We sell pet products online under our own brand, and customers want to find, watch and talk to their pets while they are out.
We need a tracked pet camera robot, steered from a phone over Wi-Fi, at 60,000 a year.

1. It streams 1080p video, carries speech both ways, and shows a pet 2 m away in a dark room.
2. From one spot the owner can look round at least 310° within 12 s, and from 5° below level to 45° above. The picture lags by about 0.2 s; the view must still stop within 10° of where the owner lets go.
3. It drives at 0.15 m/s or more on hard floors and short-pile rugs, turns on the spot and crosses 5 mm rug edges. Use is indoors and dry.
4. It runs for 7 hours at a mean 1.2 W, and charges within 8 hours from a 5 V USB-C charger. The plug's grip measures up to 12.35 x 6.5 mm.
5. It records to a microSD card (15 x 11 x 1 mm), changed without tools.
6. It is no more than 125 mm long, 120 mm wide, 115 mm high and 400 g, to ship as a small parcel.
7. Paws and hands must not break it: 50 N down on top, 10 N up on one side's lower edge, and a forced twist of 1 N m sideways or 0.8 N m up and down on whatever aims the camera.
8. It survives a 0.8 m drop in its carton. Returned units must take a new battery with only a small screwdriver, leaving the electronics closed. The battery needs UN 38.3 papers.
9. Our cost aim is 24 dollars ex works, packed.
10. The maker is a consumer-electronics contractor with plastics and rubber moulding, stamping, turning, plating, painting, die cutting, board assembly and a toolroom. Die castings, springs, motors, optics and batteries come from nearby suppliers.

**Design reasoning**

**Aiming the camera through a lagging picture**

1. **A panning head, separate from the tracks.** Turning the whole robot would save a motor and a bearing. At 0.231 m/s and 35.5 mm from the middle, however, the tracks turn it at 6.5 rad/s, or 373°/s. A lag of 0.2 s then means 75° of overshoot. To stay within 10° the tracks would have to creep at under a seventh of that speed, which low-cost drive motors do unevenly on a rug. A head at 35°/s overshoots by 7° and covers 350° in 10 s.

2. **A ball tilting inside a dome.** The 86 mm ball and 93 mm dome share a centre 56 mm above the floor, where the pan and tilt axes cross. The slot's rim stays 0.7 mm from the ball. Flat sides on the ball leave room for two yoke arms. Tilt runs from -10° to +50°.

3. **Pan motor beside the axis.** A motor on the axis would need no gears, but the harness would have to pass outside it. At 12 mm radius, 350° of travel takes up 2π x 12 x 350/360 = 73 mm of cable. I offset the motor by 22:44 gears and leave a 9.6 mm way on the axis, so the harness only twists. A 118 g head on a ring of 13 mm mean radius, at friction 0.3, needs 0.118 x 9.81 x 0.3 x 13 = 4.5 mN m; the drive gives 20.

4. **Steppers and end stops, no encoders.** This follows from the cost aim. The controller homes on a stop and counts steps. At the ends of travel, the stops also take the forced twists:
   - Pan: 1 N m at 19.2 mm is 52 N on the deck's stop, about 20 MPa in bending.
   - Tilt: 0.8 N m at 14.5 mm is 55 N on 7.3 mm² of lug, 7.6 MPa.
   - The tilt stepper gives 20 mN m. A 62 g ball, even 20 mm out of balance, asks for 12.

5. **White spotlights, fixed infrared filter.** Infrared lamps would need a moving filter to keep daytime colours true. The cost aim rules that out. Two white emitters light the pet, which will notice them.

**Tracks that grip, turn and stay on**

6. **One geared motor per track, on the front axle.** At the rear they would stand in the cell's room. At 400 g and friction 1, turning 74 mm of evenly loaded track contact takes 0.4 x 9.81 x 74/4 = 73 N mm. Over 71 mm track spacing that is 1.02 N a side, or 13.5 mN m at 13.25 mm radius. The motor is rated at 25 mN m. At 165 rpm, 12 pockets of 7.0 mm pitch give 0.231 m/s before load. A 125 rpm winding would give 0.175 m/s, and only 0.11 m/s under load with the cell at 3.3 V. For the same torque the faster one draws 165/125 times the current, 0.26 A instead of 0.2 A.

7. **A one-piece rubber track.** Linked tracks would need 66 links a robot, four million a year, plus pins. A moulded band grips hard floors and needs no tensioner. Stretched 2.7%, its 25 x 1.3 mm section pulls about 25 x 1.3 x 4.2 MPa x 0.027 = 3.7 N. Peak drive of 60 mN m is 4.5 N, half of which comes off the slack run, so a new band stays taut by 1.4 N; length tolerance and relaxation must be worked out against that.

8. **Pods that fit either side.** Frame and motor cover are symmetrical about the axle plane, and sprocket, idler and track fit either side, so one tool for each serves both. A skid box backs the inner 9 mm of the track between the wheels. With 50 N applied 12 mm behind centre, each idler takes 50 x 49/74/2 = 17 N. Its 3 mm pin, 6.5 mm out from the post, sees about 42 MPa from this load.

9. **Fenders that do several jobs.** They trap the wheels endwise, give their shafts outboard bearings and clear the dome with a closed scoop. Tabs clamped between tub and deck hold them.

**Seven hours between two tracks**

10. **A flat cell, low in its own bay.** Seven hours at 1.2 W is 8.4 Wh, or 2.27 Ah at 3.7 V. With a 90% converter and 5% left at cut-off, that takes 2.27 / 0.9 / 0.95 = 2.7 Ah; 2.5 Ah would last 6.6 h. I take a protected 3.0 Ah pouch of 34 x 62 x 12 mm, to cover the guesses in that. A shorter, thicker one would lift the deck and head. A door with two hooks and two screws opens only this bay. Foam pads leave the cell room to swell. The tail reaches 12.4 mm behind the tracks. Left square, 4.2 mm up, it would stop at a firm 5 mm edge in reverse. Tub and door therefore slope up at 16° to 5.4 mm, and the hooks sit above the slope.

11. **Three boards, six wires across the joints.** Power, charging, track and pan drivers sit in the chassis. The camera board and light board sit in the ball. Only 5 V and serial commands cross pan and tilt, in a harness gripped by forks on both sides of each joint.

**How the pieces are made**

- Housings, tub, deck and fenders: injection-moulded ABS, walls mostly 1.2 to 1.8 mm, with draft and ribs. 60,000 a year pays for tools.
- Sprockets, idlers, turntable, thrust ring and yoke arms: moulded acetal, because most of them slide on a neighbour. The pinion is PA6, to run against the acetal gear.
- Tracks: compression-moulded natural rubber. Card flap: TPE. Microphone boot: silicone.
- Windows and microphone boss: PC. Reflectors: plated ABS.
- Lens seal and cell pads: die-cut foam.
- Bought: motors, cell, lens and holder, LEDs, speaker, microphone, antenna, switch, pins and screws.

**Assembly and service**

1. Press the idler pins into the tub. Build each pod, lower it beside the tub so its lead enters the slot, slide it home and screw it on.
2. Add wheels, stretch on the tracks, then fit base board and fenders.
3. Load windows, reflectors and boss into the ball front from behind; the light board traps them. Add the focused camera and the flap. Fit speaker, antenna and tilt motor in the rear shell and close the ball.
4. Join turntable, deck, thrust ring and bowl. Add pan motor, light shield, ball with its arms, and cap.
5. Plug in the harness, lower the head, and drive four deck and two board screws from below.
6. Fit pads, cell and door. Test picture, sound, lights, travel and charging.

For service, the cell needs only its door. With the cell out, the four deck screws and two board screws release the deck with the whole head.

**Check against the brief**

1. Video, speech and dark room: the 2 MP sensor suits 1080p; all three to be tested.
2. Look round: met, 350° in 10 s against 310° in 12 s. Overshoot: 7° plus 0.9° of tooth play and the motor's own play; in tilt, 25 x 0.2 = 5° plus play; to be tested. Upward view: met, 50° against 45°. Downward view: the axis reaches -10°, but there the slot's rim hides the lower part of the picture. I expect a useful view to about -5°; to be tested.
3. Speed: 0.231 m/s at 3.7 V and 0.206 m/s at 3.3 V, both before load. At the planned 0.26 A, with 1.32 A at stall, 0.231 x (1 - 0.26/1.32) = 0.19 m/s; at 3.3 V, with 1.18 A at stall, it is 0.206 x (1 - 0.26/1.18) = 0.16 m/s. Holding 0.15 m/s leaves 0.17 V for drops in bridge and leads, still to be worked out; to be tested on rugs. Turning: 13.5 of 25 mN m under even load, but up to 27 on a hard floor, which loads the track mostly under the wheels. The motor's supplier must allow that for short turns, or a stronger one is needed; to be tested. Going forwards, a 5 mm edge meets the track before any rigid piece; the climb is to be tested. In reverse, the tail's slope meets the edge first and has to ride onto it. With half the weight, 1.7 N, on the slope and friction 0.3, or 17°, that takes 1.7 x tan(16° + 17°) = 1.1 N, against 1.7 N of grip at the front of the tracks; the climb is to be tested. The lowest rigid point is 2.5 mm up, beside the track at the front axle.
4. Run time: 11.1 Wh x 0.9 x 0.95 / 1.2 W = 7.9 h with converter loss and cut-off; to be tested. Charging: 3.0 Ah at 0.5 A is 6 h plus the taper; to be tested. The plug fits its 12.8 x 6.9 mm recess.
5. Card: met with the lens level, under a flap opened by fingernail.
6. Size: met, 122.7 x 107.2 x 102.5 mm against 125 x 120 x 115 mm. Mass: a piece-by-piece sum gives about 350 g. To be weighed.
7. Top load, side lift and twists: to be tested. The lift is the tightest, at an estimated 22 to 30 MPa in the fender. Between the stops, 1 N m puts 76 N on a pan tooth unless the motor yields; both gearboxes' back-driving torque must be worked out, or slip clutches added.
8. Drop: to be tested, once the carton is designed. Battery change: met, two screws. UN 38.3: papers to come from the cell supplier.
9. Cost: not costed; parts, tools, assembly and packing must be priced against 24 dollars. Shared pod tools, one-piece tracks, no encoders and a fixed filter serve it.
10. Maker: met; it moulds, plates, die-cuts and assembles boards, and the rest is bought.

Trade-offs and open points:

- The track is moulded as an oval. Its cured bends rise an estimated 0.8 mm under a fender floor 1.5 mm away, and may brush it on hard reversing. The rise under peak drive must be worked out, and the band moulded tighter if it touches.
- Nothing is sealed against hair, which can wind round the axles. This stays open: the wheels need guards or a way to clean them.
- Without encoders, straight driving depends on the owner.
- From about 4° of up-tilt a recess opens under the lens; a black shield closes it off.
- The processor and sensor pin order must be confirmed from the data sheets of the chips bought.

I won't release the model that follows before the drive motors have shown their speed on a rug with the cell at 3.3 V.

design.py (build123d, millimetres) builds the pieces and their assembly, and ends with product, the parts list, where each made piece names the folder of its shop programs. Its other words: bodies: what moves as one, the first standing still; joins: how the copies of a body hold; joints: a tree, each at 0 in the pose drawn; holds_by: the pair that keeps a setting, or hand, or load; stops: copies that meet at the end of a range; couples: gears, screws, belts and cables; rolls: how it runs on the floor; cables: drawn only; order: each copy with the way it comes from, and how far; show: about six seconds of the product at work; along: threaded on before the wire is fixed; yearly: how many are made in a year; spec: the ratings, loads, sizes and flows of such a product; turn: leaves its place by turning; drives: what moves each axis; tools: tool points with their payload. Part 1 of 3:

FILE: design.py
"""Tracked pet camera robot: two track pods, a chassis tub, a panning dome and a tilting camera ball."""

import math
from functools import cache

from build123d import *


# Mouldings and their screws
WALL, RIB, DRAFT, GAP = 1.5, 1.0, 0.7, 0.15
BOSS_D, PILOT_D, PILOT_L, CLEAR_D, SINK_D, PILLAR_D = 4.2, 1.6, 5.8, 2.3, 4.3, 6.4
BOARD_T, BOARD_HOLE = 1.0, 2.2
HUB_SLIP = 0.04  # hubs slide onto their flatted shafts by hand, and are trapped endwise

# Tracks and wheels
AXLE_Y, WHEEL_R = 37, 12.6
TRACK_X, TRACK_W, BAND_T = 35.5, 25, 1.3
CLEAT_W, CLEAT_L, CLEAT_H, CLEAT_END_H = 21, 4.6, 1.9, 1.1
AXLE_Z = WHEEL_R + BAND_T + CLEAT_H
TRACK_PULL, TRACK_EASE = 1, 12  # the ends are drawn unstretched, inside the wheels: 2.7 % short, so 3.7 N a run, of which the peak drive takes 2.2
POCKETS, LUGS = 12, 33  # pitches round the sprocket and round the track
LUG_W, LUG_L, LUG_H = 5.8, 2.6, 1.8
WHEEL_IN, WHEEL_OUT = TRACK_X - TRACK_W / 2, TRACK_X + TRACK_W / 2
ROOT_R, RIM_T, HUB_D, JOURNAL_D, SPROCKET_IN = WHEEL_R - LUG_H - 0.2, 1, 6, 5.2, 26.8  # wheel insides
PIN_D, PIN_L, PIN_END, POST_END = 3, 30, 51.2, 29  # ISO 2338 idler pin in its post

# Drive motors: N20 gearmotor, 3 mm shaft with a 2.5 flat, M1.6 holes 9 apart
N20_W, N20_H, N20_L, N20_FACE, N20_HOLES = 12, 10, 24, 31.8, 9
N20_SHAFT_D, N20_FLAT, SHAFT_L = 3, 2.5, 10

# Track frames and motor covers
FRAME_X, CHEEK_R = 19.2, 13.3
COVER_X, COVER_R, COVER_SCREW_Z, COVER_SINK = 4.25, 12, 8.1, 2
COVER_SEAT = COVER_X + COVER_SINK + 1.2
SKID_Y, SKID_Z, SKID_END, SKID_T = 23.6, WHEEL_R - 0.4, 32, 1.1  # a box between the wheels bears the track on sills and rugs
FRAME_SCREWS, FRAME_BOSS_L = [(-18.5, 5.9), (-18.5, -5.9), (14, 0)], 5

# Fenders: nose radius and height above the hubs at the inner face, the crown and the outer face
FENDER_IN, FENDER_OUT, FENDER_T, LIP_Z, HUB_Z = 17.5, 53.6, 1.4, 15, 16.6
FENDER_CROWN, FENDER_INNER, FENDER_OUTER = (19.5, 23.9), (14, 14), (11.5, 11.5)
INNER_FULL, OUTER_FULL, FENDER_WRAP = (2.2, 1.9), (3.6, 2.3), 84  # 2 is an ellipse, more is squarer; degrees of it on each side
SKIRT_IN, SKIRT_R, SKIRT_Z, PANEL_X, PANEL_TOP = 50.2, 13.5, 4.8, 52.1, 30.3
HUB_RING_D, HUB_RING_W, BOWL_GAP = 14.6, 0.9, 0.8
BADGE_BASE, BADGE_FACE = ((13.5, 11.2), (7, 20.3)), ((10.5, 11.6), (5, 19.7))
SCOOP_LOW = 2 * AXLE_Z + 1.5  # the scoop's floor lies between track and dome
FLANGE_IN, FLANGE_Y, GUSSETS_Y = 15.4, (-27.3, 34), (-22.5, -10, 2, 14, 26)

# Chassis tub and deck
DECK_FRONT, DECK_HALF, DECK_LOW, DECK_TOP = -42.5, 17.35, 28.1, 34.3
TUB_FRONT, TUB_REAR, TUB_LOW, TUB_RIM = -29, 65.2, 4.2, 27.7
FLOOR_Z, TAB_T, TAB_W = TUB_LOW + WALL, 2, 9.4
DECK_SCREWS_Y, DECK_SCREW_X, DECK_SEAT = (-22.5, 26), 13.2, TUB_RIM - 2.5
DECK_SCREWS = [(s * DECK_SCREW_X, y) for y in DECK_SCREWS_Y for s in (1, -1)]
DOWEL_D, DOWEL_L = 3.6, 0.8  # the deck's bosses pass the fenders' tabs and enter the tub's pillars
LEAD_SLOT, LEAD_SLOT_Z = (6, 13.4), 16.5  # each drive motor's lead travels in its slot as the pod slides home

# Cell (123460 pouch with its protection at the rear end) in a bay of its own
CELL_W, CELL_L, CELL_T, CELL_STEP, CELL_FRONT = 34, 62, 12, 4, 1.3
PAD_D, PAD_FREE, PAD_T, PADS_Y = 16, 2, 1.4, (10.5, 53.8)
DOOR_T, DOOR_FRONT, DOOR_CUP, DOOR_SCREWS = 1.4, -8.2, 1.7, [(13.8, -4.4), (-13.8, -4.4)]
HOOK_X, HOOK_W, HOOK_L, HOOK_Z = 9, 6, 1.3, TUB_LOW + DOOR_T + 1.4
SLOPE_Y, SLOPE = TUB_REAR - 4.2, 16  # the tail rides onto rug edges in reverse
BAY_FRONT, BAY_LOW, BAY_T = CELL_FRONT - 0.3, TUB_LOW + DOOR_T, 1.2
BAY_TOP = BAY_LOW + CELL_T + PAD_T
BAY_WINDOW = (7, 19.5, 35.3)  # half width and ends of the opening to the cell's socket

# Base board
BASE_Z, BASE_HALF, BASE_FRONT, BASE_REAR = BAY_TOP + BAY_T + 2, 17, 9, TUB_REAR - WALL - 0.25
BASE_SCREWS, BASE_PEGS = [(14, 60.2), (-14, 60.2)], [(13.6, 19.6), (-13.6, 19.6)]
USB_X, USB_W, USB_H, PLUG_W, PLUG_H = -5.2, 9.4, 3.7, 12.8, 6.9  # USB-C: receptacle 8.94 x 3.26, plug's grip 12.35 x 6.5
USB_Z, PLUG_SEAT = BASE_Z + BOARD_T + 1.65, TUB_REAR - 0.6
USB_FACE = PLUG_SEAT - 0.15  # a USB-C plug that is home leaves 0.45 between its grip and this face
SWITCH_X, SWITCH_Y, SWITCH_THROW, SWITCH_Z = 5.6, TUB_REAR - 4.9, 1.5, BASE_Z + BOARD_T + 0.8
BASE_SOCKETS = {"cell": (0, 23.5), "pan": (-11.8, 33.6), "head": (11.5, 33.6), "left": (13.4, 13), "right": (-13.4, 13)}

# Geared steppers: 20 mm can, 5 mm shaft with flats 3 apart
STEP_D, STEP_L, STEP_OFFSET, STEP_EARS, EAR_T = 20, 17, 7, 25, 0.8
STEP_SHAFT_D, STEP_FLATS, STEP_SHOULDER, STEP_HUB_D = 5, 3, 4, 8
PAN_FACE, TILT_FACE, TILT_CLOCK = 23, 19.3, 60
EARS = [(s * STEP_EARS / 2, -STEP_OFFSET) for s in (1, -1)]

# Pan bearing and its spur gears, which leave the axis to the harness
PAN_D, PAN_FLANGE_D, PAN_COLLAR_Z, PAN_FLOAT, RING_D, RING_T = 22, 24.4, 30.4, 0.3, 30, 1
MODULE, PAN_TEETH, PINION_TEETH, BACKLASH = 0.6, 44, 22, 0.2
PINION_Y, PINION_LOW, PINION_W, PINION_H = -MODULE * (PAN_TEETH + PINION_TEETH) / 2, PAN_FACE + STEP_SHOULDER, 3.2, 4.2
PAN_EARS = [(x, PINION_Y - y) for x, y in EARS]
PAN_SCREW_R, PAN_SCREWS_AT = 8.2, (90, 210, 330)
PAN_SCREWS = [(PAN_SCREW_R * math.cos(math.radians(a)), PAN_SCREW_R * math.sin(math.radians(a))) for a in PAN_SCREWS_AT]
PAN_RANGE = (-175, 175)
RACE_IN, RACE_OUT, RACE_H, PAN_STOP_SPAN = 15.8, 22.6, 1.6, 179.85 - PAN_RANGE[1]  # groove under the bowl for the deck's stop

# Harness: six wires in a sleeve, gripped in a fork on each side of each joint
HARNESS_D, FORK_W, WAY_D = 2, 1.8, 9.6  # the bores pass its plug, 8 x 2.8, end on
DECK_FORK_Y, DECK_FORKS_X, DECK_FORK_Z, BOWL_FORK_X, BALL_FORK_X = 15.4, (0, -4), 24.4, -26, -12

# Dome; heights are from its centre
DOME_Z, DOME_R, DOME_T, BOWL_LOW = 56, 46.5, 1.5, -21.3
SLOT_HALF, SLOT_LOW, SLOT_HIGH, SLOT_FLARE, RIM_R = 16.5, -12.5, 79.5, 35, 43.7
TONGUE_R, TONGUE_Z = 19.1, 4.8
LIP_IN, LIP_OUT, LIP_H = 44.6, 45.5, 1.5
BOWL_FLOOR, CAP_SEAT = BOWL_LOW + WALL, 10
CAP_SCREWS = [(a * 30.5, b * 17.2) for a in (1, -1) for b in (1, -1)]
VENTS, VENT_PITCH, VENT_R, VENT_H, DRAIN_Y = 11, 4.5, (40, DOME_R), 8, -39  # sound slots at the rear, a drain at the front

# Yoke arms
ARM_X, ARM_T, ARM_FOOT, FOOT_T, FOOT_HALF = 23.3, 1.8, -14.8, 1.6, 12.3
ARM_SCREW_X, ARM_SCREW_Y = 29.7, 9.4
ARM_SCREWS = [(a * ARM_SCREW_X, b * ARM_SCREW_Y) for a in (1, -1) for b in (1, -1)]
TRUNNION_D, TRUNNION_END = 12.2, 27.4
STOP_IN, STOP_OUT, STOP_SPAN, LUG_AT = 12, 17, 20, 65  # the lug stands behind and above the axis
TILT_RANGE = (-10, 50)  # the controller homes on the upper stop; boss and chin clear the dome by a further degree

# Light shield: with the ball's drum it closes the recess under the raised lens
SHIELD_X, SHIELD_FRONT, SHIELD_REAR, SHIELD_TOP, SHIELD_T = 21.4, -30, -6.6, 25, 1
SHIELD_KNEE, SHIELD_LOW, SHIELD_LIP = -24, BOWL_LOW + RACE_H + RIB + 0.1, -15.5  # its floor steps over the bowl's groove
SHIELD_SCREWS = [(26, -24), (-26, -24)]

# Camera ball; "ahead" is along -y from its centre
BALL_R, BALL_T, REAR_T = 43, 1.8, 1.2
BALL_HALF, BALL_LOW, BALL_SPLIT, BALL_BACK, CHIN_SLOPE = 21, -13.4, 10, 15.5, 3.5  # flat sides and underside
SPEAKER_D, SPEAKER_H, SPEAKER_X, SPEAKER_UP = 20, 3.6, -3, 24  # on the ball's slanted back
LAMP_X, LAMP_Z, LAMP_D = 10.7, 15.3, 7.6
DOT_X, DOT_Z, DOT_D = 11.8, 7, 3.1
DOT_SEAT, DOT_GRIP = 36.8, 2.2
EYE_Z, EYE_D, EYE_AHEAD, EYE_RING_D = 15.3, 9.4, 42, 5.8
LENS_Z, BEZEL_D, LENS_NOSE_D, GLASS_D, LENS_AHEAD = -1, 14, 11.2, 8.6, 42
FLAP_W, FLAP_L, FLAP_Y, FLAP_T = 25, 12.4, -19.5, 0.85
RESET, RESET_D, CARD_X, CARD_Y, CARD_Z = (9.4, -19.3), 1.8, -1.9, -19, 25.1
CARD_SLOT = (11.5, 1.2)  # leads a microSD card, 11 x 1, into its socket
DISH_HALF, DISH_Y, DISH_Z, DISH_T = 6.6, (-24, -14.2), 34.9, 0.9  # finger dish, level with the latched card's end
NAIL_X, NAIL_Y, NAIL_Z = (-7.8, -1.8), -11.7, 38.9  # notch that reaches under the flap's rear edge
TETHER, TETHER_D, ANCHOR_Z, ANCHOR_W = (-11, -16.5), 1.6, 27.5, 3  # the flap lifts 8 on its strap
ANCHOR_L, TAIL_L = 3, 4.5  # tweezers pull the anchor through its hole by the tail, while the ball is still open
LIGHT_AHEAD, LIGHT_R, CAMERA_AHEAD, BOARD_HALF = 34.5, 21.9, 21, 18.6
LIGHT_SCREWS = [(15.4, 0.8), (-15.4, 0.8)]
CAMERA_SCREWS, SHELL_SCREWS = [(15.6, -7.5), (-13.6, 23.6)], [(-15.6, -7.5), (13.6, 23.6)]
HOLDER_SCREWS, LENS_SEAT, LENS_SHOULDER = [(9, LENS_Z), (-9, LENS_Z)], 40.2, 39.2  # M12 x 0.5 lens holder, screws 18 apart
SEAL_D, SEAL_T = 17.4, 1.5
MIC_D, MIC_H, BOOT_H, EMITTER_W, EMITTER_H = 4, 1.5, 2.6, 3, 1.8
CAMERA_SOCKETS = {"head": (-5.5, -7), "tilt": (6, -7), "speaker": (-14.8, -1), "aerial": (-14.6, 18.2), "light": (-10.5, 12)}
LIGHT_SOCKET = (0, 13)

X, Y, Z = Vector(1, 0, 0), Vector(0, 1, 0), Vector(0, 0, 1)
LOW_END = (Align.CENTER, Align.CENTER, Align.MIN)
CUT, KEEP = Mode.SUBTRACT, Mode.INTERSECT


def sin(degrees):
    return math.sin(math.radians(degrees))


def cos(degrees):
    return math.cos(math.radians(degrees))


def tan(degrees):
    return math.tan(math.radians(degrees))


def pins(points, way, d, length, draft=DRAFT):
    """Bosses or cored holes: d across at each point, widening by the draft along the way."""
    if not draft:
        return [Solid.make_cylinder(d / 2, length, Plane(p, z_dir=way)) for p in points]
    return [Solid.make_cone(d / 2, d / 2 + length * tan(draft), length, Plane(p, z_dir=way)) for p in points]


def pilots(points, way, depth=PILOT_L):
    """Drafted holes for thread-forming screws; deep ones run on to core the boss out."""
    return pins(points, way, PILOT_D + 0.06, depth, -DRAFT)


def block(x0, x1, y0, y1, z0, z1):
    return Solid.make_box(abs(x1 - x0), abs(y1 - y0), abs(z1 - z0), Plane((min(x0, x1), min(y0, y1), min(z0, z1))))


def rib(start, end, way, height, t=RIB, draft=DRAFT):
    """A wall whose top edge runs from start to end; it thickens by the draft toward its root."""
    start, end, way = Vector(start), Vector(end), Vector(way)
    across = (end - start).cross(way).normalized()
    root = t / 2 + height * tan(draft)
    corners = [start + across * t / 2, start - across * t / 2, start - across * root + way * height, start + across * root + way * height]
    return Solid.extrude(Face(Wire.make_polygon(corners)), end - start)


def fork(seat, mouth, along):
    """A round-bottomed slot that grips a lead lying along a direction at the seat; it opens toward the mouth."""
    with BuildPart() as slot:
        with BuildSketch(Plane(seat, x_dir=mouth, z_dir=along)):
            Rectangle(6, FORK_W, align=(Align.MIN, Align.CENTER))
            Circle(FORK_W / 2)
        extrude(amount=1.5, both=True)
    return slot.part


def level(spots, z):
    return [(x, y, z) for x, y in spots]


def ahead(spots, distance):
    return [(x, -distance, z) for x, z in spots]


def both(x, z):
    return [(x, z), (-x, z)]


def globe(radius, centre=(0, 0, 0)):
    """A sphere with its poles on the tilt axis."""
    return Solid.make_sphere(radius, Plane(centre, x_dir=-Z, z_dir=X))


def double_d(d, flats):
    with BuildSketch() as shape:
        Circle(d / 2)
        Rectangle(d + 1, flats, mode=KEEP)
    return shape.sketch


def single_d(d, flat):
    with BuildSketch() as shape:
        Circle(d / 2)
        with Locations((0, flat - d)):
            Rectangle(d + 1, d, mode=KEEP)
    return shape.sketch


def sector(inner, outer, middle, span):
    """A part of a ring, span degrees wide about the direction middle."""
    with BuildSketch() as shape:
        with BuildLine():
            arcs = [CenterArc((0, 0), r, middle - span / 2, span) for r in (inner, outer)]
            for end in (0, 1):
                Line(arcs[0] @ end, arcs[1] @ end)
        make_face()
    return shape.sketch


def spur_gear(teeth):
    """Involute teeth at 20 degrees with a tooth on +y; each flank is one arc through three points of the involute."""
    pitch = MODULE * teeth / 2
    base, root, tip = pitch * cos(20), pitch - 1.25 * MODULE, pitch + MODULE
    start = max(base, root)

    def involute(radius):
        angle = math.acos(min(base / radius, 1))
        return math.degrees(math.tan(angle) - angle)

    def flank(radius, middle, side):
        half = 90 / teeth - math.degrees(BACKLASH / 4 / pitch) + involute(pitch) - involute(radius)
        return radius * cos(middle + side * half), radius * sin(middle + side * half)

    with BuildSketch() as shape:
        with BuildLine():
            for k in range(teeth):
                middle, following = (90 + n * 360 / teeth for n in (k, k + 1))
                for side in (-1, 1):
                    ThreePointArc(*[flank(r, middle, side) for r in (start, pitch, tip)])
                Line(flank(tip, middle, -1), flank(tip, middle, 1))
                radii = sorted({root, start})
                Polyline(*[flank(r, middle, 1) for r in radii[::-1]], *[flank(r, following, -1) for r in radii])
        make_face()
    return shape.sketch


# ---------------------------------------------------------------- fenders, deck and tub


def swell(turn, full):
    """Share of the fender's rounding that is reached: 1 at its crown, 0 at its flat sides."""
    here, edge = ((1 - abs(sin(t)) ** full) ** (1 / full) for t in (turn, FENDER_WRAP))
    return (here - edge) / (1 - edge)


@cache
def fender_body(inset=0.0):
    """The pod's rounded form, lofted through side outlines from its inner to its outer face."""
    middle, half = (FENDER_IN + FENDER_OUT) / 2, (FENDER_OUT - FENDER_IN) / 2 - inset
    outlines = []
    for turn in range(-FENDER_WRAP, FENDER_WRAP + 1, 7):
        u, (face, full) = sin(turn) / sin(FENDER_WRAP), (FENDER_OUTER, OUTER_FULL) if turn > 0 else (FENDER_INNER, INNER_FULL)
        nose, top = (f - inset / 2 + (c - f - inset / 2) * swell(turn, n) for f, c, n in zip(face, FENDER_CROWN, full))
        reach, run = AXLE_Y + nose, nose + (top - nose) / 2
        side = [(reach, -HUB_Z), (reach, 0), (reach, top), (reach - run, top)]
        p = [(middle + half * u, s * y, HUB_Z + z) for s in (1, -1) for y, z in side[::s]]
        quarters = [Edge.make_bezier(*p[k:k + 3], weights=[1, math.sqrt(0.5), 1]) for k in (1, 4)]
        lines = [Edge.make_line(p[a], p[b]) for a, b in ((0, 1), (3, 4), (6, 7), (7, 0))]
        outlines.append(Wire([lines[0], quarters[0], lines[1], quarters[1], *lines[2:]]))
    return Solid.make_loft(outlines)


def bowl_room(clear, low):
    return Solid.make_sphere(DOME_R + clear, Plane((0, 0, DOME_Z), x_dir=-X, z_dir=Z)) & block(-60, 60, -60, 60, low, DOME_Z - 8)


def inboard(x):
    """All that lies nearer the middle than x at the floor, and widens upward by the draft."""
    return rib((0, -90, 0), (0, 90, 0), Z, 50, 2 * x)


def fender_notch():
    """What the motor cover and the tub take from the fender's inner wall."""
    clear = COVER_R + GAP
    with BuildPart() as notch:
        with BuildSketch(Plane.YZ.offset(-10)):
            with Locations((-AXLE_Y, AXLE_Z)):
                Circle(clear)
            Polygon((-AXLE_Y - clear - 0.3, 0), (80, 0), (80, TUB_RIM), (TUB_FRONT + GAP, TUB_RIM), (TUB_FRONT + GAP, AXLE_Z + clear),
                    (-AXLE_Y, AXLE_Z + clear), (-AXLE_Y - clear, AXLE_Z), align=None)
        extrude(amount=35)
        add(rib((0, -90, DECK_TOP), (0, 90, DECK_TOP), -Z, DECK_TOP, 2 * (FRAME_X + 0.2)), mode=KEEP)
    return notch.part


@cache
def make_left_fender():
    hubs, axles = ([(s * AXLE_Y, z) for s in (-1, 1)] for z in (HUB_Z, AXLE_Z))
    with BuildPart() as skirt:
        with BuildSketch(Plane.YZ.offset(SKIRT_IN - 1)):
            with Locations(*hubs):
                Circle(SKIRT_R)
        extrude(amount=FENDER_OUT - SKIRT_IN + 1)
        fillet(skirt.edges().group_by(Axis.X)[-1], 2)
        add(block(SKIRT_IN - 1, PANEL_X, -AXLE_Y, AXLE_Y, SKIRT_Z, HUB_Z))
        add(block(0, 60, -60, 60, 0, LIP_Z), mode=KEEP)
    with BuildPart() as inside:  # draft on the skirt's and the inner wall's inside
        with BuildSketch(Plane.XZ):
            Polygon((0, 0), (SKIRT_IN + AXLE_Z * tan(DRAFT), 0), (SKIRT_IN - (45 - AXLE_Z) * tan(DRAFT), 45), (0, 45), align=None)
        extrude(amount=70, both=True)
        add(inboard(FENDER_IN + FENDER_T - 0.1), mode=CUT)
    with BuildPart() as fender:
        add(fender_body())
        add(block(0, 60, -70, 70, -1, LIP_Z), mode=CUT)
        add(skirt.part)
        add((fender_body(FENDER_T) & inside.part) - bowl_room(BOWL_GAP + FENDER_T, SCOOP_LOW), mode=CUT)
        # scoop round the dome; its floor joins the outer shell to the inner wall
        add(bowl_room(BOWL_GAP, DECK_TOP), mode=CUT)
        # the inner wall stands on the motor cover and the tub, with gussets up to that floor
        for y in GUSSETS_Y:
            with BuildSketch(Plane.XZ.offset(-y - RIB / 2)):
                Polygon((FENDER_IN + 1, TUB_RIM + 0.7), (WHEEL_IN - 2.5, TUB_RIM + 0.7), (WHEEL_IN - 0.7, SCOOP_LOW + 0.2), (FENDER_IN + 1.4, SCOOP_LOW + 0.2), align=None)
            extrude(amount=RIB)
        add(fender_notch(), mode=CUT)
        # flange and tabs, clamped between tub and deck
        with BuildSketch(Plane.XY.offset(TUB_RIM)):
            Polygon(*[(x, y) for y, ends in zip(FLANGE_Y, (1, -1)) for x in (FLANGE_IN, FENDER_IN + 0.9)[::ends]], align=None)
            with Locations(*[(DECK_SCREW_X, y) for y in DECK_SCREWS_Y]):
                Circle(PILLAR_D / 2)
                Polygon(*[(x, s * w / 2) for s in (-1, 1) for x, w in ((-1, PILLAR_D - 0.4), (FLANGE_IN + 0.5 - DECK_SCREW_X, TAB_W))[::-s]], align=None)
                Circle(DOWEL_D / 2 + 0.1, mode=CUT)
        extrude(amount=TAB_T)
        # sunk side panel between the two hubs, with its raised trapezoid
        for x, flare in ((PANEL_X, 0), (FENDER_OUT + 0.2, 1)):
            corner, waist, top = AXLE_Y - 6.5 + 5 * flare, AXLE_Y - SKIRT_R - 0.2 + 1.4 * flare, PANEL_TOP - 0.6 + 2.4 * flare
            with BuildSketch(Plane.YZ.offset(x)):
                with BuildLine():
                    for s in (1, -1):
                        ThreePointArc((s * corner, 3), (s * waist, HUB_Z), (s * corner, top))
                    for z in (3, top):
                        Line((-corner, z), (corner, z))
                make_face()
        loft(ruled=True, mode=CUT)
        for x, (low, high) in ((PANEL_X, BADGE_BASE), (FENDER_OUT - 0.1, BADGE_FACE)):
            with BuildSketch(Plane.YZ.offset(x)):
                Polygon(low, high, (-high[0], high[1]), (-low[0], low[1]), align=None)
        loft(ruled=True)
        with BuildSketch(Plane.YZ.offset(FENDER_OUT)):
            with Locations(*hubs):
                Circle(HUB_RING_D / 2)
                Circle(HUB_RING_D / 2 - HUB_RING_W, mode=CUT)
        extrude(amount=-0.7, mode=CUT)
        # half bearings for the sprocket's journal and the idler's pin, with a lead-in from below
        with BuildSketch(Plane((PIN_END + 0.5, 0, 0), x_dir=Y, z_dir=(cos(DRAFT), 0, sin(DRAFT)))):
            for (y, z), d in zip(axles, (JOURNAL_D + 0.4, PIN_D + 0.3)):
                with BuildLine():
                    ThreePointArc((y - d / 2, z), (y, z + d / 2), (y + d / 2, z))
                    Polyline((y + d / 2, z), (y + d / 2 + 0.6, 0), (y - d / 2 - 0.6, 0), (y - d / 2, z))
                make_face()
        extrude(amount=-2.5, mode=CUT)
    return fender.part


def make_right_fender():
    with BuildPart() as fender:
        add(mirror(make_left_fender(), Plane.YZ, mode=Mode.PRIVATE))
    return fender.part


def deck_body(inset, low):
    top, ease = DECK_TOP - inset, (DECK_TOP - TUB_RIM) * tan(DRAFT) / 2
    front, rear, lean = DECK_FRONT + inset - ease, TUB_REAR - inset + ease, (top - low) * tan(DRAFT)
    with BuildPart() as body:
        with BuildSketch(Plane.YZ) as side:
            Polygon((front, low), (rear, low), (rear - lean, top), (front + lean, top), align=None)
            fillet(side.vertices().sort_by_distance((rear - lean, top, 0))[0], 4.5 - inset)
        extrude(amount=20, both=True)
        add(rib((0, -90, 40), (0, 90, 40), -Z, 40, 2 * (DECK_HALF - inset - (40 - low) * tan(DRAFT))), mode=KEEP)
    return body.part


@cache
def make_deck():
    under, ring_seat, tabs = DECK_TOP - WALL, DOME_Z + BOWL_LOW - RING_T, TUB_RIM + TAB_T
    with BuildPart() as deck:
        add(deck_body(0, TUB_RIM))
        add(deck_body(WALL, TUB_RIM - 1), mode=CUT)
        # the front edge flares out to the fenders' shoulders
        with BuildSketch(Plane.XZ.offset(-DECK_FRONT)):
            Polygon(*[(s * x, z) for s in (1, -1) for x, z in ((DECK_HALF - 1, DECK_TOP - 3.2), (DECK_HALF, DECK_TOP - 3.2), (DECK_HALF + 0.6, DECK_TOP - 1.6), (DECK_HALF + 1.7, DECK_TOP - 0.5), (DECK_HALF + 1.7, DECK_TOP))[::s]], align=None)
        extrude(amount=-1.2)
        add(block(-20, 20, DECK_FRONT - 1, DECK_FRONT + 2, 0, DECK_LOW), mode=CUT)
        # room for the motor covers and the fenders' flanges, and a wall that shuts the tub
        add(block(-20, 20, DECK_FRONT + WALL + 0.1, TUB_FRONT + 0.1, 0, AXLE_Z + COVER_R + GAP), mode=CUT)
        add(rib((1 - DECK_HALF, TUB_FRONT + 0.8, TUB_RIM), (DECK_HALF - 1, TUB_FRONT + 0.8, TUB_RIM), Z, under - TUB_RIM + 0.2, 1.2))
        add(block(-20, 20, FLANGE_Y[0] - 0.2, FLANGE_Y[1] + 0.2, 0, tabs), mode=CUT)
        # tongues that close the tub's notches over the charging socket and the switch
        for x, width, low in ((USB_X, USB_W, USB_Z + USB_H / 2), (SWITCH_X, 4.6 + SWITCH_THROW, SWITCH_Z + 1.75)):
            add(block(x - width / 2 + GAP, x + width / 2 - GAP, TUB_REAR - WALL + 0.05, TUB_REAR, low, TUB_RIM + 0.3))
        add(block(USB_X - PLUG_W / 2, USB_X + PLUG_W / 2, PLUG_SEAT, TUB_REAR + 1, 0, USB_Z + PLUG_H / 2), mode=CUT)
        # screw bosses with their dowels
        add(pins(level(DECK_SCREWS, tabs), Z, BOSS_D + 1.6, under - tabs + 0.2))
        add(pins(level(DECK_SCREWS, TUB_RIM - DOWEL_L + 0.3), Z, DOWEL_D, TAB_T + DOWEL_L, 0))
        add(pins(level(DECK_SCREWS, TUB_RIM - DOWEL_L), Z, DOWEL_D - 0.6, 0.3, 45))
        add(pilots(level(DECK_SCREWS, TUB_RIM - DOWEL_L), Z, DECK_TOP - TUB_RIM + DOWEL_L), mode=CUT)
        # posts for the pan motor and over the base board, tied to the side walls
        for x, y, z in level(PAN_EARS, PAN_FACE) + level(BASE_SCREWS, BASE_Z + BOARD_T):
            add(pins([(x, y, z)], Z, BOSS_D, under - z + 0.2)[0] & deck_body(0.7, BASE_Z))
            add(rib((x, y, tabs + 0.2), (math.copysign(DECK_HALF - 1, x), y, tabs + 0.2), Z, under - tabs, 2))
            add(pilots([(x, y, z)], Z, 8), mode=CUT)
        # pan bearing with its seat for the thrust ring and its stop
        add(pins([(0, 0, PAN_COLLAR_Z)], Z, PAN_FLANGE_D, under - PAN_COLLAR_Z + 0.2))
        add(pins([(0, 0, under - 0.5)], Z, RING_D + 0.8, 0.7, 0))
        for x, y in DECK_SCREWS:  # ribs carry the dome's load out to the bosses
            out = Vector(x, y).normalized()
            add(rib(out * (PAN_FLANGE_D / 2 - 0.5) + Z * (PAN_COLLAR_Z + 0.1), Vector(x, y, PAN_COLLAR_Z + 0.1) - out * 1.5, Z, under - PAN_COLLAR_Z + 0.1))
        extrude(Plane.XY.offset(DECK_TOP) * sector(RACE_IN + 0.3, RACE_OUT - 0.3, 90, PAN_STOP_SPAN), amount=RACE_H + 0.1, dir=Z)
        add(pins([(0, 0, ring_seat)], Z, RING_D + 0.4, 1, 0), mode=CUT)
        add(pins([(0, 0, ring_seat)], -Z, PAN_D + 0.25, 4), mode=CUT)
        add(pins([(0, 0, PAN_COLLAR_Z)], Z, PAN_D + 0.9, 0.3, -45), mode=CUT)
        # the tip of the motor's shaft runs in a cup, which sets the gears' distance and traps the pinion
        cup = (0, PINION_Y, PINION_LOW + PINION_H + PAN_FLOAT)
        add(pins([cup], Z, STEP_HUB_D, under - cup[2] + 0.2))
        add(pins([cup], Z, STEP_SHAFT_D + 0.2, PAN_FACE + SHAFT_L + PAN_FLOAT - cup[2], 0), mode=CUT)
        add(pins([cup], Z, STEP_SHAFT_D + 0.8, 0.3, -45), mode=CUT)
        # forks for the harness and the pan motor's lead
        ends = [(x, DECK_FORK_Y, DECK_FORK_Z - 2.4) for x in (DECK_FORKS_X[1] - 2.6, DECK_FORKS_X[0] + 2.6)]
        add(rib(*ends, Z, under + 0.2 - ends[0][2], 1.2))
        add([fork((x, DECK_FORK_Y, DECK_FORK_Z), -Z, Y) for x in DECK_FORKS_X], mode=CUT)
    return deck.part


def tub_body(inset, low, top):
    """The sides and rear are square outside, where slides form them; all else is drafted."""
    lean = (top - low) * tan(DRAFT)
    half, front, rear = FRAME_X - inset, TUB_FRONT + inset, TUB_REAR - inset
    with BuildPart() as body:
        for z, back, side in ((low, lean, lean * bool(inset)), (top, 0, 0)):
            with BuildSketch(Plane.XY.offset(z)):
                Polygon((half - side, front + back), (half - side, rear - side), (side - half, rear - side), (side - half, front + back), align=None)
        loft(ruled=True)
    return body.part


@cache
def bay(grow=0.0):
    """The cell's room, open below; grow adds its front wall and roof."""
    half, lean = FRAME_X - WALL + 2 * grow, (BAY_TOP - TUB_LOW) * tan(0.5)
    with BuildPart() as room:
        for z, side, front in ((TUB_LOW - 1, 0, -lean), (BAY_TOP + grow, lean, 0)):
            front += BAY_FRONT - grow - (lean if grow and front else 0)
            with BuildSketch(Plane.XY.offset(z)):
                Polygon((half - side, front), (half - side, TUB_REAR - WALL + 2 * grow - side), (side - half, TUB_REAR - WALL + 2 * grow - side), (side - half, front), align=None)
        loft(ruled=True)
    return room.part


@cache
def tub_room():
    return tub_body(WALL, FLOOR_Z, TUB_RIM + 1) - bay(BAY_T) - block(-20, 20, DOOR_FRONT - WALL, 5, 0, BAY_LOW + 1.1) + pins([(0, PAN_EARS[0][1], FLOOR_Z)], Z, STEP_D + 0.8, 3, 0)[0]


def door_outline(grow):
    """The door spans the bay, with an ear beside the pan motor for each screw."""
    with BuildSketch() as shape:
        with Locations((0, DOOR_FRONT - grow)):
            Rectangle(2 * (FRAME_X - 0.1) + 20 * grow, TUB_REAR - WALL - GAP - DOOR_FRONT + 2 * grow, align=(Align.CENTER, Align.MIN))
        with Locations((0, BAY_FRONT - BAY_T / 2 - grow)):
            Rectangle(2 * (DOOR_SCREWS[0][0] - 3.5 - grow), 20, align=(Align.CENTER, Align.MAX), mode=CUT)
    return shape.sketch


def tail_slope():
    """What the sloped tail takes from the undersides of tub and door."""
    ends = [(0, y, TUB_LOW + (y - SLOPE_Y) * tan(SLOPE)) for y in (SLOPE_Y - 5, TUB_REAR + 5)]
    return rib(*ends, -Z, 5, 50, 0)


@cache
def make_tub():
    roof = BAY_TOP + BAY_T
    with BuildPart() as tub:
        add(tub_body(0, TUB_LOW, TUB_RIM))
        add(tub_room(), mode=CUT)
        # pillars for the deck's screws, tied to the side walls; the rear ones stand on the bay's roof
        for x, y in DECK_SCREWS:
            foot = (roof if y > 0 else FLOOR_Z) - 0.2
            add(pins([(x, y, TUB_RIM)], -Z, PILLAR_D, TUB_RIM - foot))
            add(rib((x, y, TUB_RIM), (math.copysign(FRAME_X - 1, x), y, TUB_RIM), -Z, TUB_RIM - foot, 1.2 if y > 0 else PILLAR_D - 1.4))
        add(pins(level(DECK_SCREWS, DECK_SEAT), -Z, SINK_D, DECK_SEAT), mode=CUT)
        add(pins(level(DECK_SCREWS, DECK_SEAT), Z, CLEAR_D, 3, 0), mode=CUT)
        add(pins(level(DECK_SCREWS, TUB_RIM - DOWEL_L - 0.2), Z, DOWEL_D + 0.15, 2, 0), mode=CUT)
        # seats for the base board: screws from the bay at the rear, pegs at the front
        add(pins(level(BASE_SCREWS, BASE_Z), -Z, PILLAR_D + 1, BASE_Z - roof + 0.2))
        add(pins(level(BASE_SCREWS, BASE_Z - BAY_T), -Z, SINK_D, 3), mode=CUT)
        add(pins(level(BASE_SCREWS, BASE_Z), -Z, CLEAR_D, 3, 0), mode=CUT)
        add(pins(level(BASE_PEGS, BASE_Z), -Z, 3.6, BASE_Z - roof + 0.2))
        add(pins(level(BASE_PEGS, BASE_Z + BOARD_T + 0.6), -Z, BOARD_HOLE - 0.15, BOARD_T + 1, 0))
        # forks that hold the drive motors' leads away from the gears
        for s in (1, -1):
            add(rib((s * 11.8, 3, BASE_Z + 2.4), (s * (FRAME_X - 1), 3, BASE_Z + 2.4), -Z, BASE_Z + 2.6 - roof))
            add(fork((s * 14.4, 3, BASE_Z + 0.4), Z, Y), mode=CUT)
        # the bay, its window to the cell's socket, and the door's rebate, bosses and slots
        add(pins(level(DOOR_SCREWS, BAY_LOW + DOOR_CUP + 6.5), -Z, BOSS_D, 6))
        add(pins(level(DOOR_SCREWS, BAY_LOW + DOOR_CUP + 1.1), -Z, PILLAR_D + 2.5, DOOR_CUP + 0.5))
        add(bay(), mode=CUT)
        add(block(-BAY_WINDOW[0], BAY_WINDOW[0], *BAY_WINDOW[1:], BAY_TOP - 1, roof + 1), mode=CUT)
        extrude(Plane.XY.offset(BAY_LOW) * door_outline(GAP), amount=-2, mode=CUT)
        add(pins(level(DOOR_SCREWS, BAY_LOW + DOOR_CUP), -Z, PILLAR_D + 0.4, DOOR_CUP + 0.5), mode=CUT)
        add(pins(level(DOOR_SCREWS, BAY_LOW), Z, PILOT_D, 9, 0), mode=CUT)
        add([block(s * HOOK_X - HOOK_W / 2 - 0.2, s * HOOK_X + HOOK_W / 2 + 0.2, TUB_REAR - 2, TUB_REAR, HOOK_Z, HOOK_Z + 1.4) for s in (1, -1)], mode=CUT)
        add(tail_slope(), mode=CUT)
        # each side: bosses for the track frame, post for the idler pin, slot for the motor's lead
        for s in (1, -1):
            way = X * s
            tips = [(s * (FRAME_X + FRAME_BOSS_L), y, AXLE_Z + z) for y, z in FRAME_SCREWS]
            add(pins(tips, -way, BOSS_D, FRAME_BOSS_L + 0.2))
            add(pins(tips, -way, PILOT_D, FRAME_BOSS_L + 0.5, 0), mode=CUT)
            post = (s * POST_END, AXLE_Y, AXLE_Z)
            add(pins([post], -way, HUB_D + 0.6, POST_END - FRAME_X + 0.2))
            for a in range(0, 360, 90):
                out = Vector(0, cos(a), sin(a))
                root = Vector(s * (FRAME_X - 0.2), AXLE_Y, AXLE_Z) - out.cross(way) * RIB / 2
                gusset = Wire.make_polygon([root + out * 2.5, root + out * 8.5, root + out * 2.5 + way * 6])
                add(Solid.extrude(Face(gusset), out.cross(way) * RIB))
            add(pins([post], -way, PIN_D - 0.04, POST_END - PIN_END + PIN_L, 0), mode=CUT)
            add(pins([post], -way, PIN_D + 0.6, 0.35, -45), mode=CUT)
            middle = s * sum(LEAD_SLOT) / 2
            add(rib((middle, TUB_FRONT - 1, LEAD_SLOT_Z), (middle, TUB_FRONT + 2, LEAD_SLOT_Z), Z, 12, LEAD_SLOT[1] - LEAD_SLOT[0], 1), mode=CUT)
        # rear wall: notches for the charging socket and the switch, and a recess for the plug's grip
        for x, width, low, depth in ((USB_X, USB_W, USB_Z - USB_H / 2, 2), (SWITCH_X, 4.6 + SWITCH_THROW, SWITCH_Z - 1.75, 2), (USB_X, PLUG_W, USB_Z - PLUG_H / 2, TUB_REAR - PLUG_SEAT)):
            add(rib((x, TUB_REAR - depth, low), (x, TUB_REAR + 1, low), Z, 8, width), mode=CUT)
    return tub.part


def make_door():
    """Closes the cell's bay: two hooks at the rear, two sunk screws at the front"""
    with BuildPart() as door:
        extrude(Plane.XY.offset(TUB_LOW) * door_outline(0), amount=DOOR_T)
        add([block(s * HOOK_X - HOOK_W / 2, s * HOOK_X + HOOK_W / 2, TUB_REAR - WALL - 2.4, TUB_REAR - WALL + HOOK_L, HOOK_Z + 0.05, HOOK_Z + 1.25) for s in (1, -1)])
        add([block(s * HOOK_X - HOOK_W / 2, s * HOOK_X + HOOK_W / 2, TUB_REAR - WALL - 2.4, TUB_REAR - WALL - GAP, TUB_LOW, HOOK_Z + 1) for s in (1, -1)])
        # a bar behind the cell keeps the end thick over the tail's slope
        add(block(-17.2, 17.2, TUB_REAR - WALL - 2.4, TUB_REAR - WALL - GAP, TUB_LOW, BAY_LOW + 0.6))
        add(tail_slope(), mode=CUT)
        add(pins(level(DOOR_SCREWS, BAY_LOW + DOOR_CUP), -Z, PILLAR_D, DOOR_CUP + 0.2))
        add(pins(level(DOOR_SCREWS, TUB_LOW + DOOR_CUP), -Z, SINK_D - 0.1, DOOR_CUP), mode=CUT)
        add(pins(level(DOOR_SCREWS, TUB_LOW), Z, CLEAR_D, 4, 0), mode=CUT)
    return door.part


# ---------------------------------------------------------------- track pods: x runs outward, z = 0 at the axles


def sleeve_outline(grow):
    with BuildSketch() as shape:
        with Locations((-AXLE_Y, 0)):
            RectangleRounded(N20_W + 2 * grow, N20_H + 2 * grow, 0.3 + grow)
    return shape.sketch


def cover_screws(x):
    return [(x, -AXLE_Y, s * COVER_SCREW_Z) for s in (1, -1)]


@cache
def make_track_frame():
    """Carries the motor and backs the track."""
    face, cups = FRAME_X + WALL, [(FRAME_X + FRAME_BOSS_L, y, z) for y, z in FRAME_SCREWS]
    with BuildPart() as frame:
        with BuildSketch(Plane.YZ.offset(FRAME_X)):
            with Locations((-AXLE_Y, 0)):
                Circle(CHEEK_R)
                Rectangle(AXLE_Y, 2 * SKID_Z, align=(Align.MIN, Align.CENTER))
            RectangleRounded(2 * SKID_Y, 2 * SKID_Z, 4)
        extrude(amount=WALL)
        # skid box between the wheels
        for inset, lean, mode in ((0, 0.5, Mode.ADD), (SKID_T + 0.2, -0.5, CUT)):
            with BuildSketch(Plane.YZ.offset(face)):
                RectangleRounded(2 * (SKID_Y - inset), 2 * (SKID_Z - inset), 4 - inset)
            extrude(amount=SKID_END - face, taper=lean, mode=mode)
        # ribs from the motor's sleeve to the screws, inboard of the sprocket
        top = SPROCKET_IN - 0.5
        for s in (1, -1):
            add(rib((top, -AXLE_Y, s * FRAME_SCREWS[0][1]), (top, FRAME_SCREWS[0][0], s * FRAME_SCREWS[0][1]), -X, top - face + 0.2, 1.4))
            add(rib((top, -AXLE_Y - 5, s * 5.6), (top, 1.4 - SKID_Y, s * (SKID_Z - 1.9)), -X, top - face + 0.2, 1.2))
        # motor sleeve
        extrude(Plane.YZ.offset(FRAME_X + 1) * sleeve_outline(1.6), amount=N20_FACE + 1.3 - FRAME_X - 1, taper=DRAFT)
        extrude(Plane.YZ.offset(FRAME_X) * sleeve_outline(0.25), amount=N20_FACE - FRAME_X, taper=DRAFT, mode=CUT)
        with BuildSketch(Plane.YZ.offset(N20_FACE)):
            with Locations((-AXLE_Y, 0)):
                Circle(2.1)
                with GridLocations(N20_HOLES, 0, 2, 1):
                    Circle(0.9)
        extrude(amount=2, mode=CUT)
        # bosses for the motor cover
        add(pins(cover_screws(COVER_SEAT), X, BOSS_D - 0.2, FRAME_X - COVER_SEAT + 0.2))
        add(pilots(cover_screws(COVER_SEAT), X), mode=CUT)
        # cups over the tub's bosses
        add(pins([Vector(c) + X * WALL for c in cups], -X, BOSS_D + 2.6, FRAME_BOSS_L + 0.2))
        add(pins([Vector(c) + X * WALL for c in cups], X, SINK_D + 0.6, 2, 0), mode=CUT)
        add(pins(cups, -X, BOSS_D + 0.2, FRAME_BOSS_L + 1), mode=CUT)
        add(pins(cups, X, CLEAR_D, 2, 0), mode=CUT)
    return frame.part


def cover_body(inset, end):
    radius = COVER_R - inset
    with BuildPart() as body:
        with BuildSketch(Plane.YZ.offset(end)):
            with Locations((0, 0)):
                SlotCenterToCenter(2 * AXLE_Y, 2 * radius)
        extrude(amount=COVER_X + inset - end, taper=DRAFT)
        if not inset:
            fillet(body.edges().group_by(Axis.X)[0], 0.5)
    return body.part


@cache
def make_motor_cover():
    with BuildPart() as cover:
        add(cover_body(0, FRAME_X))
        add(cover_body(1.4, FRAME_X + 0.5), mode=CUT)
        with BuildSketch(Plane.XY):  # its open end meets the tub
            Polygon((0, TUB_FRONT - 0.3), (FRAME_X + 1, TUB_FRONT - 0.05), (FRAME_X + 1, 60), (0, 60), align=None)
        extrude(amount=15, both=True, mode=CUT)
        add([pad & cover_body(0.6, FRAME_X) for pad in pins(cover_screws(COVER_SEAT), -X, SINK_D + 2, COVER_SEAT - COVER_X - 1, 0)])
        add(pins(cover_screws(COVER_X), X, SINK_D - 0.2, COVER_SINK, 0), mode=CUT)
        add(pins(cover_screws(COVER_X), X, CLEAR_D, 4, 0), mode=CUT)
    return cover.part


WEB_X = N20_FACE + 3.1  # the sprocket's web clears the motor's screws
POCKET_HALF, GUIDE_T = LUG_W / 2 + 0.3, 1.5


@cache
def pockets(way):
    """The sprocket's hollows that run out toward the way along x: every second one takes a lug, the others core the rim behind a guide wall."""
    hollows = []
    for start in (-POCKET_HALF, POCKET_HALF + GUIDE_T):
        with BuildPart() as pocket:
            for x, grow in ((TRACK_X + way * start, 0), (TRACK_X + way * TRACK_W / 2, 0.14)):
                with BuildSketch(Plane.YZ.offset(x)):
                    Polygon(*[(r, s * (w + grow)) for s in (1, -1) for r, w in ((ROOT_R + 0.12 - grow, LUG_L / 2 - 0.2), (WHEEL_R + 0.2 + grow, LUG_L / 2 + 0.35))[::s]], align=None)
            loft(ruled=True)
        hollows.append(pocket.part)
    return [hollows[k % 2].rotate(Axis.X, (k + way / 2) * 360 / POCKETS) for k in range(POCKETS)]


@cache
def make_sprocket():
    """Its pockets drive the track's lugs and, closed inboard and outboard in turn, guide them both ways"""
    inner, slope = ROOT_R - RIM_T, tan(0.55)
    with BuildPart() as wheel:
        with BuildSketch(Plane.XY):
            Polygon((SPROCKET_IN, WHEEL_R - (TRACK_X - SPROCKET_IN) * slope), (TRACK_X, WHEEL_R), (WHEEL_OUT, WHEEL_R - TRACK_W / 2 * slope),
                    (WHEEL_OUT, inner + 0.06), (WEB_X + WALL, inner - 0.06), (WEB_X + WALL, HUB_D / 2), (WHEEL_OUT + 1.9, HUB_D / 2 - 0.17),
                    (WHEEL_OUT + 1.9, JOURNAL_D / 2), (PIN_END - 0.2, JOURNAL_D / 2), (PIN_END, JOURNAL_D / 2 - 0.2), (PIN_END, 1.65),
                    (N20_FACE + SHAFT_L + 0.3, 1.55), (N20_FACE + SHAFT_L + 0.3, 0), (WEB_X, 0), (WEB_X, inner - 0.04), (SPROCKET_IN, inner + 0.04), align=None)
        revolve(axis=Axis.X)
        add(pockets(1) + pockets(-1), mode=CUT)
        extrude(Plane.YZ.offset(WEB_X) * single_d(N20_SHAFT_D + HUB_SLIP, N20_FLAT + HUB_SLIP), amount=SHAFT_L, mode=CUT)
        add(pins([(WEB_X, 0, 0)], X, N20_SHAFT_D + 0.64, 0.3, -45), mode=CUT)
    return wheel.part


@cache
def make_idler():
    """Its ring groove guides the track's lugs"""
    inner, bore = ROOT_R - RIM_T - 0.2, PIN_D / 2 + 0.1
    side = [(WALL / 2, inner), (LUG_W / 2 + 0.9, inner + 0.05), (LUG_W / 2 + 2.2, WHEEL_R - 1.35), (TRACK_W / 2, WHEEL_R - 1.25),
            (TRACK_W / 2, WHEEL_R - 0.12), (LUG_W / 2 + 0.4, WHEEL_R), (LUG_W / 2 - 0.05, ROOT_R)]
    hub = [(TRACK_X - WALL / 2, HUB_D / 2), (POST_END + 0.2, HUB_D / 2 - 0.1), (POST_END + 0.2, bore + 0.3), (POST_END + 0.5, bore), (TRACK_X + 2, bore),
           (SKIRT_IN - 0.3, bore + 0.16), (SKIRT_IN - 0.3, HUB_D / 2 - 0.17), (TRACK_X + WALL / 2, HUB_D / 2)]
    with BuildPart() as wheel:
        with BuildSketch(Plane.XY):
            Polygon(*hub, *[(TRACK_X + x, r) for x, r in side], *[(TRACK_X - x, r) for x, r in side[::-1]], align=None)
        revolve(axis=Axis.X)
    return wheel.part


def track_outline(depth):
    """The unstretched band at a depth from its inner face: the runs lie at their fitted height and ease into the smaller ends."""
    radius, lean = WHEEL_R - TRACK_PULL + depth, 2 * math.degrees(math.atan2(TRACK_PULL, TRACK_EASE))
    flat, high, y, z = AXLE_Y - TRACK_EASE, WHEEL_R + depth, AXLE_Y + radius * sin(lean), radius * cos(lean)
    with BuildSketch(Plane.YZ.offset(TRACK_X)) as outline:
        with BuildLine():
            for s in (1, -1):
                Line((-flat, s * high), (flat, s * high))
                for side in (1, -1):
                    TangentArc((s * flat, side * high), (s * y, side * z), tangent=(s, 0))
                ThreePointArc((s * y, z), (s * (AXLE_Y + radius), 0), (s * y, -z))
        make_face()
    return outline.sketch


def track_pitches():
    """A place on the band's inner face for each cleat and lug, with z pointing outward."""
    line, places = track_outline(BAND_T / 2).wire(), []
    for k in range(LUGS):
        point, across = line @ (k / LUGS), X.cross(line % (k / LUGS))
        out = across * math.copysign(1, across.dot(point))
        places.append(Plane(point - out * BAND_T / 2, x_dir=X, z_dir=out).location)
    return places


@cache
def cleat_and_lug():
    with BuildPart() as cleat:
        with BuildSketch(Plane.XZ):
            with BuildLine():
                ThreePointArc((-CLEAT_W / 2, BAND_T + CLEAT_END_H), (0, BAND_T + CLEAT_H), (CLEAT_W / 2, BAND_T + CLEAT_END_H))
                Polyline((CLEAT_W / 2, BAND_T + CLEAT_END_H), (CLEAT_W / 2 + 0.4, 0.6), (-CLEAT_W / 2 - 0.4, 0.6), (-CLEAT_W / 2, BAND_T + CLEAT_END_H))
            make_face()
        extrude(amount=CLEAT_L, both=True)
        with BuildSketch(Plane.YZ.offset(-TRACK_W / 2)):
            with Locations((0, 0.6)):
                Trapezoid(CLEAT_L + 0.6, 3, 75, align=(Align.CENTER, Align.MIN))
        extrude(amount=TRACK_W, mode=KEEP)
    with BuildPart() as lug:
        with BuildSketch(Plane.XY.offset(0.3)):
            Rectangle(LUG_W + 0.2, LUG_L + 0.2)
        extrude(amount=-LUG_H - 0.3, taper=12)
    return cleat.part, lug.part


@cache
def make_track():
    with BuildPart() as track:
        extrude(track_outline(BAND_T), amount=TRACK_W / 2, both=True)
        fillet([e for e in track.edges() if abs(e.center().X - TRACK_X) > 1], 0.6)
        extrude(track_outline(0), amount=TRACK_W / 2, both=True, mode=CUT)
        with Locations(*track_pitches()):
            for feature in cleat_and_lug():
                add(feature)
    return track.part


# ---------------------------------------------------------------- pan bearing and dome


@cache
def make_turntable():
    """Journal, gear and harness tube in one; the gear also retains the head"""
    top, flange, low, way = DOME_Z + BOWL_LOW, PAN_COLLAR_Z - PAN_FLOAT, PINION_LOW + 0.2, WAY_D / 2
    with BuildPart() as table:
        with BuildSketch(Plane.XY.offset(low)):
            add(spur_gear(PAN_TEETH))
            Circle(PAN_D / 2 - 1, mode=CUT)
        extrude(amount=flange - 0.2 - low)
        with BuildSketch(Plane.XZ) as section:
            Polygon((way + 0.08, low), (way + 1.15, low), (way + 1.22, top - WALL), (PAN_D / 2 - 1.3, top - WALL), (PAN_D / 2 - 1.23, low), (PAN_FLANGE_D / 2, low),
                    (PAN_FLANGE_D / 2, flange), (PAN_D / 2, flange), (PAN_D / 2 - 0.05, top - 0.3), (PAN_D / 2 - 0.35, top), (way + 1.2, top),
                    (way + 1.2, top + WALL - 0.3), (way + 0.9, top + WALL), (way - 0.02, top + WALL), align=None)
            fillet(section.vertices().sort_by(Axis.X)[:2], 0.7)
        revolve(axis=Axis.Z)
        add(pins(level(PAN_SCREWS, low + 1.5), Z, BOSS_D + 0.6, top - low - 2.5))
        add(pins(level(PAN_SCREWS, low), Z, PILOT_D, 9, 0), mode=CUT)
    return table.part

def make_pinion():
    """Slides on the pan motor's flats and floats under the deck's cup"""
    with BuildPart() as pinion:
        extrude(spur_gear(PINION_TEETH).rotate(Axis.Z, 180 / PINION_TEETH), amount=PINION_W)
        Cylinder(STEP_HUB_D / 2, PINION_H, align=LOW_END)
        extrude(double_d(STEP_SHAFT_D + HUB_SLIP, STEP_FLATS + HUB_SLIP), amount=PINION_H, mode=CUT)
        extrude(double_d(STEP_SHAFT_D + 0.64, STEP_FLATS + 0.64), amount=0.3, taper=45, mode=CUT)
    return pinion.part


def make_thrust_ring():
    """Carries the dome on the deck"""
    with BuildPart() as ring:
        with BuildSketch():
            Circle(RING_D / 2)
            Circle(PAN_D / 2 + 0.2, mode=CUT)
        extrude(amount=RING_T)
    return ring.part


def tongue(clear=0.0):
    return pins([(0, 0, TONGUE_Z)], -Y, 2 * (TONGUE_R + clear), 60, 0)[0]


def vents():
    """Slots that let the speaker's sound out of the dome"""
    with BuildPart() as slot:
        with BuildSketch(Plane.XY.offset(BOWL_LOW)):
            with Locations((0, sum(VENT_R) / 2)):
                Rectangle(1.6, VENT_R[1] - VENT_R[0])
        extrude(amount=VENT_H, taper=DRAFT)
    return [slot.part.rotate(Axis.Z, (k - (VENTS - 1) / 2) * VENT_PITCH) for k in range(VENTS)]


@cache
def make_bowl():
    inner, step = DOME_R - DOME_T, -7
    with BuildPart() as bowl:
        with BuildSketch(Plane.YZ) as section:
            with BuildLine():
                outer = RadiusArc((math.sqrt(DOME_R**2 - BOWL_LOW**2), BOWL_LOW), (DOME_R, 0), -DOME_R)
                within = RadiusArc((math.sqrt(inner**2 - BOWL_FLOOR**2), BOWL_FLOOR), (math.sqrt(inner**2 - step**2), step), -inner)
                Polyline(outer @ 1, (LIP_OUT, 0), (LIP_OUT, LIP_H - 0.3), (LIP_OUT - 0.3, LIP_H), (LIP_IN, LIP_H), within @ 1)
                Polyline(within @ 0, (0, BOWL_FLOOR), (0, BOWL_LOW), outer @ 0)
            make_face()
            fillet(section.vertices().group_by(Axis.Y)[0].sort_by(Axis.X)[-1], 1)
        revolve(axis=Axis.Z)
        add(tongue(0.1), mode=CUT)
        add(block(-TONGUE_R - 0.3, TONGUE_R + 0.3, -50, 0, 0, 5), mode=CUT)
        # pillars for the cap's screws, tied to the wall
        add(pins(level(CAP_SCREWS, CAP_SEAT), -Z, PILLAR_D, CAP_SEAT - BOWL_FLOOR + 0.2))
        add([rib((x, y, -4), (1.4 * x, 1.4 * y, -4), -Z, -3.8 - BOWL_FLOOR, 0.9) & globe(DOME_R - 1) for x, y in CAP_SCREWS])
        add(pins(level(CAP_SCREWS, CAP_SEAT - WALL), -Z, SINK_D, 32), mode=CUT)
        add(pins(level(CAP_SCREWS, CAP_SEAT), -Z, CLEAR_D, 2, 0), mode=CUT)
        # bosses for the yoke arms and the light shield
        add(pins(level(ARM_SCREWS + SHIELD_SCREWS, ARM_FOOT), -Z, BOSS_D, ARM_FOOT - BOWL_FLOOR + 0.2))
        add([rib((x, y, ARM_FOOT), (math.copysign(ARM_X + 0.2, x), y, ARM_FOOT), -Z, ARM_FOOT - BOWL_FLOOR + 0.2) for x, y in ARM_SCREWS])
        add(pins(level(ARM_SCREWS + SHIELD_SCREWS, ARM_FOOT), -Z, PILOT_D, ARM_FOOT - BOWL_FLOOR + 0.4, 0), mode=CUT)
        # ring groove for the deck's stop, with a dam at the front
        with BuildSketch(Plane.XY.offset(BOWL_FLOOR)):
            Circle(RACE_OUT + 1.2)
            Circle(RACE_IN - 1.2, mode=CUT)
        extrude(amount=RACE_H + RIB - WALL)
        extrude(Plane.XY.offset(BOWL_LOW) * sector(RACE_IN, RACE_OUT, 90, 360 - PAN_STOP_SPAN), amount=RACE_H, dir=Z, mode=CUT)
        # pilot and screw holes over the turntable, and the drain under the lens
        with BuildSketch(Plane.XY.offset(BOWL_LOW)):
            Circle(WAY_D / 2 + 1.28)
            with Locations(*PAN_SCREWS):
                Circle(CLEAR_D / 2)
            with Locations((0, DRAIN_Y)):
                SlotOverall(7, 2)
        extrude(amount=WALL, mode=CUT)
        # fork for the harness, closed by the bearing arm's foot
        add(rib((BOWL_FORK_X, -3, ARM_FOOT), (BOWL_FORK_X, 3, ARM_FOOT), -Z, ARM_FOOT - BOWL_FLOOR + 0.2, 1.2))
        add(fork((BOWL_FORK_X, 0, ARM_FOOT - 2.7), Z, X), mode=CUT)
        add(vents(), mode=CUT)
    return bowl.part


@cache
def slot_cutter(grow=0.0):
    """The round-ended slot: a cone swung about the tilt axis, which bevels its rim."""
    spread = math.degrees(math.asin(SLOT_HALF / DOME_R))
    low, high = SLOT_LOW + spread, SLOT_HIGH - spread
    widths = [(r, SLOT_HALF + grow + (r - DOME_R * cos(spread)) * tan(SLOT_FLARE)) for r in (38, 50)]
    half = Face(Wire.make_polygon([(0, -38, 0), *[(w, -r, 0) for r, w in widths], (0, -50, 0)]))
    whole = Face(Wire.make_polygon([(s * w, -r, 0) for s in (1, -1) for r, w in widths[::s]]))
    with BuildPart() as slot:
        add(Solid.revolve(whole, high - low, Axis((0, 0, 0), -X)).rotate(Axis.X, -low))
        add(Solid.revolve(half, 180, Axis.Y).rotate(Axis.X, -low))
        add(Solid.revolve(half, 180, Axis((0, 0, 0), -Y)).rotate(Axis.X, -high))
    return slot.part


@cache
def make_cap():
    inner, rebate = DOME_R - DOME_T, LIP_H + 0.2
    with BuildPart() as room:
        with BuildSketch(Plane.YZ):
            with BuildLine():
                arc = RadiusArc((math.sqrt(inner**2 - rebate**2), rebate), (0, inner), -inner)
                Polyline(arc @ 1, (0, -1), (LIP_OUT + 0.1, -1), (LIP_OUT + 0.1, rebate), arc @ 0)
            make_face()
        revolve(axis=Axis.Z)
        # the wall stays thick round the slot, as a rim that comes close to the ball
        add(rib((0, -50, -2), (0, -6, -2), Z, 50, 2 * TONGUE_R - 0.6), mode=CUT)
    with BuildPart() as cap:
        Sphere(DOME_R, rotation=(0, 0, 90))
        Sphere(RIM_R, rotation=(0, 0, 90), mode=CUT)
        add(block(-50, 50, -50, 50, -50, 0) - tongue(), mode=CUT)
        add(room.part, mode=CUT)
        add(slot_cutter(), mode=CUT)
        # screw bosses, tied to the wall
        for x, y in CAP_SCREWS:
            add((pins([(x, y, CAP_SEAT)], Z, BOSS_D, 25)[0] + rib((x, y, CAP_SEAT + 1), (1.4 * x, 1.4 * y, CAP_SEAT + 1), Z, 22, 0.9)) & globe(DOME_R - 1))
        add(pilots(level(CAP_SCREWS, CAP_SEAT), Z, 14), mode=CUT)
    return cap.part


def shield_floor(lift):
    """All that lies above the shield's floor, which runs level over the bowl's groove and then down to the front."""
    with BuildPart() as room:
        with BuildSketch(Plane.YZ):
            Polygon((0, SHIELD_LOW + lift), (0, 60), (-60, 60), (-60, BOWL_FLOOR + 0.1 + lift), (SHIELD_FRONT, BOWL_FLOOR + 0.1 + lift), (SHIELD_KNEE, SHIELD_LOW + lift), align=None)
        extrude(amount=30, both=True)
    return room.part
